**Background**

Substations keep three spare high-voltage fuse links beside the switchgear, because all three phases are changed when one blows. Today the spares often lie on the floor or on top of a cabinet, where their porcelain gets chipped. We need a wall bracket that stores three spare fuses lying level, one above another. Fitters mount two identical brackets upright, side by side, and lay each fuse across both. They choose the spacing to suit the fuse length. Brackets are sold singly.

**Goals**

- Hold any fuse link to DIN 43625: end caps 45 mm across and 33 mm long, bodies 50 to 88 mm across, up to 6 kg each.
- A fuse returns to its place after a knock and cannot roll off forwards.
- Any fuse lifts out by hand, towards the front, with the other two places filled.
- Carry twice the heaviest fuse's weight without a lasting bend.
- Nothing that touches the fuse may chip its glaze or cut a hand.

**Constraints**

- Volume: 3,000 brackets a year.
- Fixing: two M6 screws with ordinary 12 mm washers, one 390 mm above the other, to match existing wall fixings. The installer supplies them.
- Walls are plaster or masonry, uneven by up to 3 mm between the fixings. The bracket must not rock.
- Size: no more than 600 mm high, and no more than 100 mm out from the wall, because the aisle is narrow.
- Mass: no more than 800 g, so that a packed pair stays under 2 kg for the parcel rate.
- Environment: unheated indoor switch rooms with occasional condensation (ISO 12944, C2). No rust in ten years.
- The fuses are stored dead, outside the live zone. The bracket has no electrical duty.
- Cost: no more than €8 ex works, including finish.

**Design reasoning**

**What the fuses ask of one bracket**

1. **Load.** Two brackets share a 6 kg fuse, so each hook carries 30 N with the fuse centred, and 60 N at proof load. The range of diameters is harder: the same place must centre a 45 mm cap and stop an 88 mm body from rolling off.

**Layout**

2. **One upright bar with three identical hooks.** Three hooks in one column take 2 × 123 + 81 = 327 mm. That fits between the fixings and well inside 600 mm, so no second row is needed. The alternative is a single comb-shaped plate standing edge-on to the wall. It saves the joints, but the porcelain would rest on a narrow cut edge. A formed strip gives a 30 mm wide face. One hook shape also means one set of tools for 9,000 pieces a year, which serves the €8 limit.

3. **A stepped cradle with a leaning lip.** A plain U with a vertical lip needs 12 mm to the bar's front, two 2 mm walls and an 88 mm gap. That is 104 mm before any clearance, and a 45 mm cap would roll about in it. I use three seats in one strip instead:
   - a trough of 23 mm inside radius for the cap, leaving 0.8 mm on diameter after an 80 micron coat;
   - two rounded shoulders and a wide arc of 37 mm radius, for bodies up to 74 mm;
   - the tab and a lip leaning 35° outward, for thicker bodies.

   The lip ends 93 mm from the wall.

4. **Pitch of 123 mm.** A fuse leaves between its lip and the underside of the hook above. At 123 mm that mouth is 90.2 mm, or 90.0 mm coated, so an 88 mm body passes. At 120 mm it would be 87.4 mm and the body would stick.

**Keeping an 88 mm body in, and letting it out**

5. **Lip height.** The lip ends 38 mm above the trough floor. An 88 mm body sits with its centre 33 mm behind the lip's end and must rise 15 mm to roll off.

6. **Lip angle.** The tab and lip form a 35° wedge. Its half angle of 17.5° releases the fuse freely up to a friction coefficient of tan 17.5° = 0.32. A steeper lip would hold the body harder and jam sooner.

**Strip thickness: wedge load against parcel weight**

7. **Worst case.** A cap in the trough is mild: 60 N × 38 mm / 20 mm³ = 114 MPa. The wedge governs. At proof load the lip takes 60 / sin 35° = 105 N. For an 85 mm body this acts 59.5 mm from the strip at the trough: 105 × 59.5 / 20 = about 311 MPa.

8. **Material.** S235 at 2 mm would yield. At 3 mm it is strong enough, but with a 4 mm bar the bracket reaches about 835 g. At 2.5 mm it stays near 780 g of steel, but welds, coat and a bar plate running 5 per cent thick take it past 800 g. I choose 2 mm S355 cold-forming strip, with a yield of 355 MPa. It must be ordered at no less than 1.9 mm, where the wedge gives 311 × (2 / 1.9)² = 345 MPa; ordinary hot-rolled tolerances allow thinner.

**Sitting still on a bad wall**

9. **Two joggled seats.** Only a short length around each hole touches the wall. The rest of the bar stands 8 mm clear, which bridges the 3 mm unevenness and the weld marks on the back. For those alone 4 mm would do, but an 88 mm body hung by its caps would then have 47 − 44 − 3 = 0 mm behind it on a wall that bulges 3 mm. At 8 mm it has 51 − 44 − 3 = 4 mm, and its front is 95 mm from the wall. Resting on the hooks instead, it would reach 12 + 2 + 88 = 102 mm into the aisle, which is one more reason to space the brackets to the caps. A flat bar with loose spacers would do the same with two more parts to buy and drop. Each seat has an 18 mm flat for the 12 mm washer and a 7 mm hole for M6.

10. **Bar section, 30 × 4 mm S235.** Three proof loads, 48 mm in front of the bar's middle, give at most 180 × 48 / 80 = 108 MPa. Strength alone would allow 3 mm. I keep 4 mm as a heavier backing for the welds, at a cost of about 125 g. The 30 mm width beds within a 33 mm cap, and bar and hooks are flush so that one fence aligns them.

11. **Screw access.** The lowest hook ends 18 mm above the lower screw's centre, which leaves room for a driver.

**Joining without a bump behind the fuse**

12. **Plug welds.** Thick bodies lean on the tab, so rivet heads would touch the porcelain. Two 7 mm holes in each tab, 17.5 mm apart, are filled with weld to just below the surface. Two welds stop the hook from swivelling. If the lower weld took the whole proof moment alone, its pull would be 105 × 39 / 7.5 = about 545 N, or 14 MPa on 38 mm². The lip ends 14 mm below the lower weld's centre, so the torch has a straight way in.

**Making 3,000 bars and 9,000 hooks**

- **Bar:** laser-cut blank, since a blanking die is hard to pay back at 3,000 a year. One bottoming die strikes both seats, then pierces the holes, so their pitch does not depend on the bending. This asks for inside radii of one thickness and 45° ramps.
- **Hook:** a compound die pierces and cuts the blank; a multi-slide forms it over a mandrel. This asks for constant width, tangent arcs, and holes clear of the bend; the lower hole's edge is 4 mm away. Press-braking five bends would cost more labour on every hook.
- **Edges:** hooks are tumbled and bars deburred.
- **Finish:** 80 microns of grey powder after welding. Stainless steel would need no coat, but its higher price per kilo works against the €8.
- **Bought parts:** none in the product. The installer supplies screws, washers and wall plugs.

**Order of assembly**

1. Deburr and degrease the bar and hooks.
2. Lay the bar on two pins through its holes, wall side down. It is the same end for end, so it cannot go in upside down.
3. Set the hooks against stops 45, 168 and 291 mm below the upper hole, and clamp the tabs flat.
4. Plug weld, and dress any crown flush.
5. Gauge the pitch and squareness.
6. Pretreat, powder coat and cure.
7. On site, screw up two brackets, spaced to the caps, plumb and level with each other, and lay in the fuses.

**Check against the brief**

| Target | Verdict |
|---|---|
| Caps 45 mm, bodies 50 to 88 mm | Met; an 88 mm body hung by its caps clears a wall that bulges 3 mm by 4 mm |
| Cannot roll off forwards | Met; an 88 mm body must rise 15 mm |
| Returns after a knock | Met for rolling; missed for sliding lengthwise, which nothing reverses; the buyer must be asked whether a stop by the body against the hooks is enough |
| Lifts out with the others in place | Not shown for size: 2 mm spare at 88 mm, of which a heavy fuse bending the hook above takes an estimated 1 mm; forming and welding errors must be added up, and the pitch raised if they exceed the rest; ease of release to be tested |
| Twice the fuse weight | Met by calculation against 355 MPa: 228 MPa for a fuse hung by its caps, even with the whole load on one hook, and 311 MPa for one resting centred on its body, or 345 MPa in 1.9 mm strip; missed for a heavy 85 mm body resting off centre, which calls for 3 mm hooks |
| No chipping or cuts | To be tested |
| Fixings 390 mm apart, M6 | Met; 7 mm holes at 390 mm |
| Wall uneven by 3 mm | Met, 8 mm clear |
| Height 600 mm, depth 100 mm | Met by the bracket, 530 and 93 mm, and with an 88 mm body hung by its caps, 95 mm; missed by 2 mm where such a body rests on the hooks, so it must hang by its caps |
| Mass 800 g | Met; about 725 g of steel and 735 g finished |
| No rust in ten years, C2 | To be tested |
| €8 | Not costed, and to be quoted before release; served by one hook shape, a laser-cut bar, carbon steel and no loose parts |

**Weak spots, all still open**

- A lip's end yields under about 355 × 20 / 79 = 90 N downward, so a heavy fuse must not be dropped on one lip. Hooks of 3 mm would raise this to 202 N.
- Bodies over 85 mm rest on the lip's end, so its tumbled, coated edge matters; its rounding must be specified and tried on an 88 mm body.
- Above a friction coefficient of 0.32 a thick body drags as it leaves. Glaze on powder must be measured, and the lip leaned further if it grips harder.
- A heavy 85 mm body springs the lip by an estimated 3 mm, or about 1 mm with the thicker hooks.
- Only friction stops a fuse that rests on its body from sliding lengthwise. If one hook takes more than 50 × 355 / 311 = 57 per cent (51 in 1.9 mm strip) of an 85 mm body at proof load, it yields, so fuses must be laid in centred. The bar's joggled seats are therefore deep enough for every fuse to hang by its caps, even an 88 mm body on a bulging wall, so that the body stops against the hooks before the fuse can slide off and injure someone; one hook then bears even the whole proof load, at 120 × 38 / 20 = 228 MPa. The brackets must be spaced to the caps, and a knock test before release must show that the body's step, at least 2.5 mm, holds and does not chip the glaze. To end the yielding, the hooks must become 3 mm S355 on a 3 mm bar: 210 × 60 / 45 = 280 MPa with the whole proof load on one hook, at about 835 − 125 = 710 g. This is not in the model yet.

design.py (build123d, millimetres) builds the pieces and their assembly, and ends with product, the parts list, where each made piece names the folder of its shop programs. Its other words: bodies: what moves as one, the first standing still; joins: how the copies of a body hold; order: each copy with the way it comes from, and how far; stands: false if it is held, hung or bolted down; mounted: what a wall, door or bench holds; carries: the load of its use; yearly: how many are made in a year; spec: the ratings, loads, sizes and flows of such a product; tools: tool points with their payload.

FILE: design.py
"""Wall bracket for three spare HV fuses. Two brackets side by side make a rack."""
from math import acos, cos, degrees, radians, sin, tan

from build123d import *


LENGTH = 530
DEPTH = 93  # wall to the tip of a lip

# Wall bar: only its two joggled seats touch the wall
BAR_W = 30
BAR_T = 4
BAR_CORNER_R = 4
HOLE_D = 7  # ISO 273 coarse clearance for M6 wall screws
HOLE_PITCH = 390
SEAT_FLAT = 18  # takes an ISO 7089 M6 washer
SEAT_OFFSET = 8  # keeps a body of 88, hung by its caps, off a wall that bulges 3
JOGGLE_R = 4  # inside
JOGGLE_ANGLE = 45

# Hook: an open cradle for a DIN 43625 fuse link; a body of 88 passes between a lip and the hook above
HOOK_COUNT = 3
HOOK_PITCH = 123
HOOK_DROP = 115  # top of the bar to the top of the first hook
HOOK_H = 81
HOOK_W = BAR_W  # flush, so that one fence lines up bar and hooks for welding
HOOK_T = 2
HOOK_CORNER_R = 3
TAB_L = 34
CRADLE_R = 37  # bodies to 74 across lie on the shoulders, thicker ones between tab and lip
TROUGH_R = 23  # DIN 43625 contact cap, 45 across, with room for the coat
SHOULDER_R = 8  # inside
LIP_LEAN = 35  # wide enough that a thick body does not jam

# Two plug welds hold each tab flat on the bar
PLUG_D = 7  # weld metal fills the hole to a shallow dimple; it is drawn open
PLUG_PITCH = 17.5
PLUG_DROP = 9  # top of the tab to the first one

FUSE_LOAD = 30  # newtons on a hook: half of a 6 kg fuse
PROOF_LOAD = 2 * FUSE_LOAD

# Worked out
BAR_FRONT = SEAT_OFFSET + BAR_T
HOOK_TOPS = [LENGTH - HOOK_DROP - i * HOOK_PITCH for i in range(HOOK_COUNT)]
PLUG_DROPS = (PLUG_DROP, PLUG_DROP + PLUG_PITCH)
TROUGH_DROP = HOOK_H - HOOK_T - TROUGH_R - TAB_L  # its centre below the cradle's
LIP_ROOT = BAR_FRONT + (HOOK_T + CRADLE_R) * (1 + cos(radians(LIP_LEAN)))
LIP_L = (DEPTH - LIP_ROOT) / sin(radians(LIP_LEAN))
LIP_DROP = TAB_L + (HOOK_T + CRADLE_R) * sin(radians(LIP_LEAN)) - LIP_L * cos(radians(LIP_LEAN))


def corner_angle(a, b, opposite):
    """The angle between sides a and b of a triangle."""
    return degrees(acos((a**2 + b**2 - opposite**2) / (2 * a * b)))


def bar_line(length=LENGTH):
    """Middle of the bar's thickness from end to end, with the wall at x = 0."""
    seat_x, span_x = -BAR_T / 2, -BAR_T / 2 - SEAT_OFFSET
    radius = JOGGLE_R + BAR_T / 2
    inner = SEAT_FLAT / 2 + radius * tan(radians(JOGGLE_ANGLE / 2))
    outer = inner + SEAT_OFFSET / tan(radians(JOGGLE_ANGLE))
    joggle = [(span_x, -outer), (seat_x, -inner), (seat_x, inner), (span_x, outer)]
    corners = [(x, z + side * HOLE_PITCH / 2) for side in (-1, 1) for x, z in joggle]
    with BuildLine() as line:
        FilletPolyline((span_x, -length / 2), *corners, (span_x, length / 2), radius=radius)
    return line.wire()


def hook_bends():
    """Inside radius and angle of each bend from tab to lip; positive bends close round the fuse."""
    to_cradle, to_trough = (radius + HOOK_T + SHOULDER_R for radius in (CRADLE_R, TROUGH_R))
    # Slope of the strip where a shoulder meets the cradle, and the trough
    cradle = corner_angle(TROUGH_DROP, to_cradle, to_trough)
    trough = 180 - corner_angle(TROUGH_DROP, to_trough, to_cradle)
    shoulder = (SHOULDER_R, cradle - trough)
    return [(CRADLE_R, 90 - cradle), shoulder, (TROUGH_R, 2 * trough), shoulder, (CRADLE_R, 90 - LIP_LEAN - cradle)]


def make_wall_bar():
    """Origin on the wall, midway between the holes."""
    with BuildPart() as bar:
        with BuildSketch(Plane.XY.offset(-LENGTH / 2)):
            with Locations((-SEAT_OFFSET - BAR_T / 2, 0)):
                Rectangle(BAR_T, BAR_W)
        sweep(path=Plane.XZ * bar_line())
        corners = bar.edges().filter_by(Axis.X).group_by(Axis.Z)
        fillet(corners[0] + corners[-1], BAR_CORNER_R)
        with BuildSketch(Plane.YZ):
            with GridLocations(0, HOLE_PITCH, 1, 2):
                Circle(HOLE_D / 2)
        extrude(amount=-BAR_T, mode=Mode.SUBTRACT)
    return bar.part


def make_hook():
    """Origin at the top of the tab, on the face toward the bar."""
    with BuildPart() as hook:
        with BuildLine() as middle:
            edge = Line((-HOOK_T / 2, 0), (-HOOK_T / 2, -TAB_L))
            for radius, angle in hook_bends():
                edge = JernArc(edge @ 1, edge % 1, radius + HOOK_T / 2, -angle)
            PolarLine(edge @ 1, LIP_L, 90 + LIP_LEAN)
        with BuildSketch():
            Rectangle(HOOK_T, HOOK_W, align=(Align.MAX, Align.CENTER))
        sweep(path=Plane.XZ * middle.wire())
        ends = hook.faces().sort_by(SortBy.AREA)[:2]
        fillet(ends.edges().group_by(SortBy.LENGTH)[0], HOOK_CORNER_R)
        with BuildSketch(Plane.YZ):
            with Locations([(0, -drop) for drop in PLUG_DROPS]):
                Circle(PLUG_D / 2)
        extrude(amount=-HOOK_T, mode=Mode.SUBTRACT)
    return hook.part


if __name__ == "__main__":
    wall_bar, hook = make_wall_bar(), make_hook()
    assembly = Compound(children=[
        Location((0, 0, LENGTH / 2)) * wall_bar,  # Wall bar-1
        *[Location((-BAR_FRONT, 0, top)) * hook for top in HOOK_TOPS],  # Hook
    ])

HOOKS = [f"Hook-{i + 1}" for i in range(HOOK_COUNT)]
FINISH = "#978f85 paint"
product = {
    "name": "Wall bracket for three spare HV fuses",
    "yearly": 3000,
    "pieces": {
        "Wall bar": {"folder": "wall_bar", "material": "mild steel S235", "finish": FINISH},
        # The hook is S355MC cold-forming strip to EN 10149-2
        "Hook": {"folder": "hook", "material": "structural steel S355", "finish": FINISH},
    },
    "bodies": {"bracket": ["Wall bar-1", *HOOKS]},
    # MAG plug welds, made in a fixture before coating
    "joins": [[name, "Wall bar-1", "weld"] for name in HOOKS],
    "order": [{"put": ["Wall bar-1"]}, *[{"put": [name], "from": [-1, 0, 0], "travel": 30} for name in HOOKS]],
    "stands": False,
    "mounted": ["Wall bar-1"],  # by two screws that the installer supplies
    "carries": [{"on": [name], "newtons": FUSE_LOAD} for name in HOOKS],
    "spec": {  # it stores dead fuses, and so has no electrical rating
        "size": [DEPTH, BAR_W, LENGTH],
        "grams": 735,
        "mates": [["Wall bar-1", f"holes {HOLE_PITCH}"], *[[name, "open cradle for a DIN 43625 link"] for name in HOOKS]],
        "swap": {"pull": [-1, 0, 0], "grip": "Wall bar-1", "live": False, "tools": True},  # the bracket off the wall
        "loads": [
            *[{"on": name, "newtons": PROOF_LOAD, "way": [0, 0, -1]} for name in HOOKS],
            # The same load from a thick body, which wedges the lip outward
            {"on": "Hook-1", "newtons": PROOF_LOAD / sin(radians(LIP_LEAN)),
             "at": [-DEPTH, 0, HOOK_TOPS[0] - LIP_DROP],
             "way": [-cos(radians(LIP_LEAN)), 0, -sin(radians(LIP_LEAN))]},
        ],
    },
}
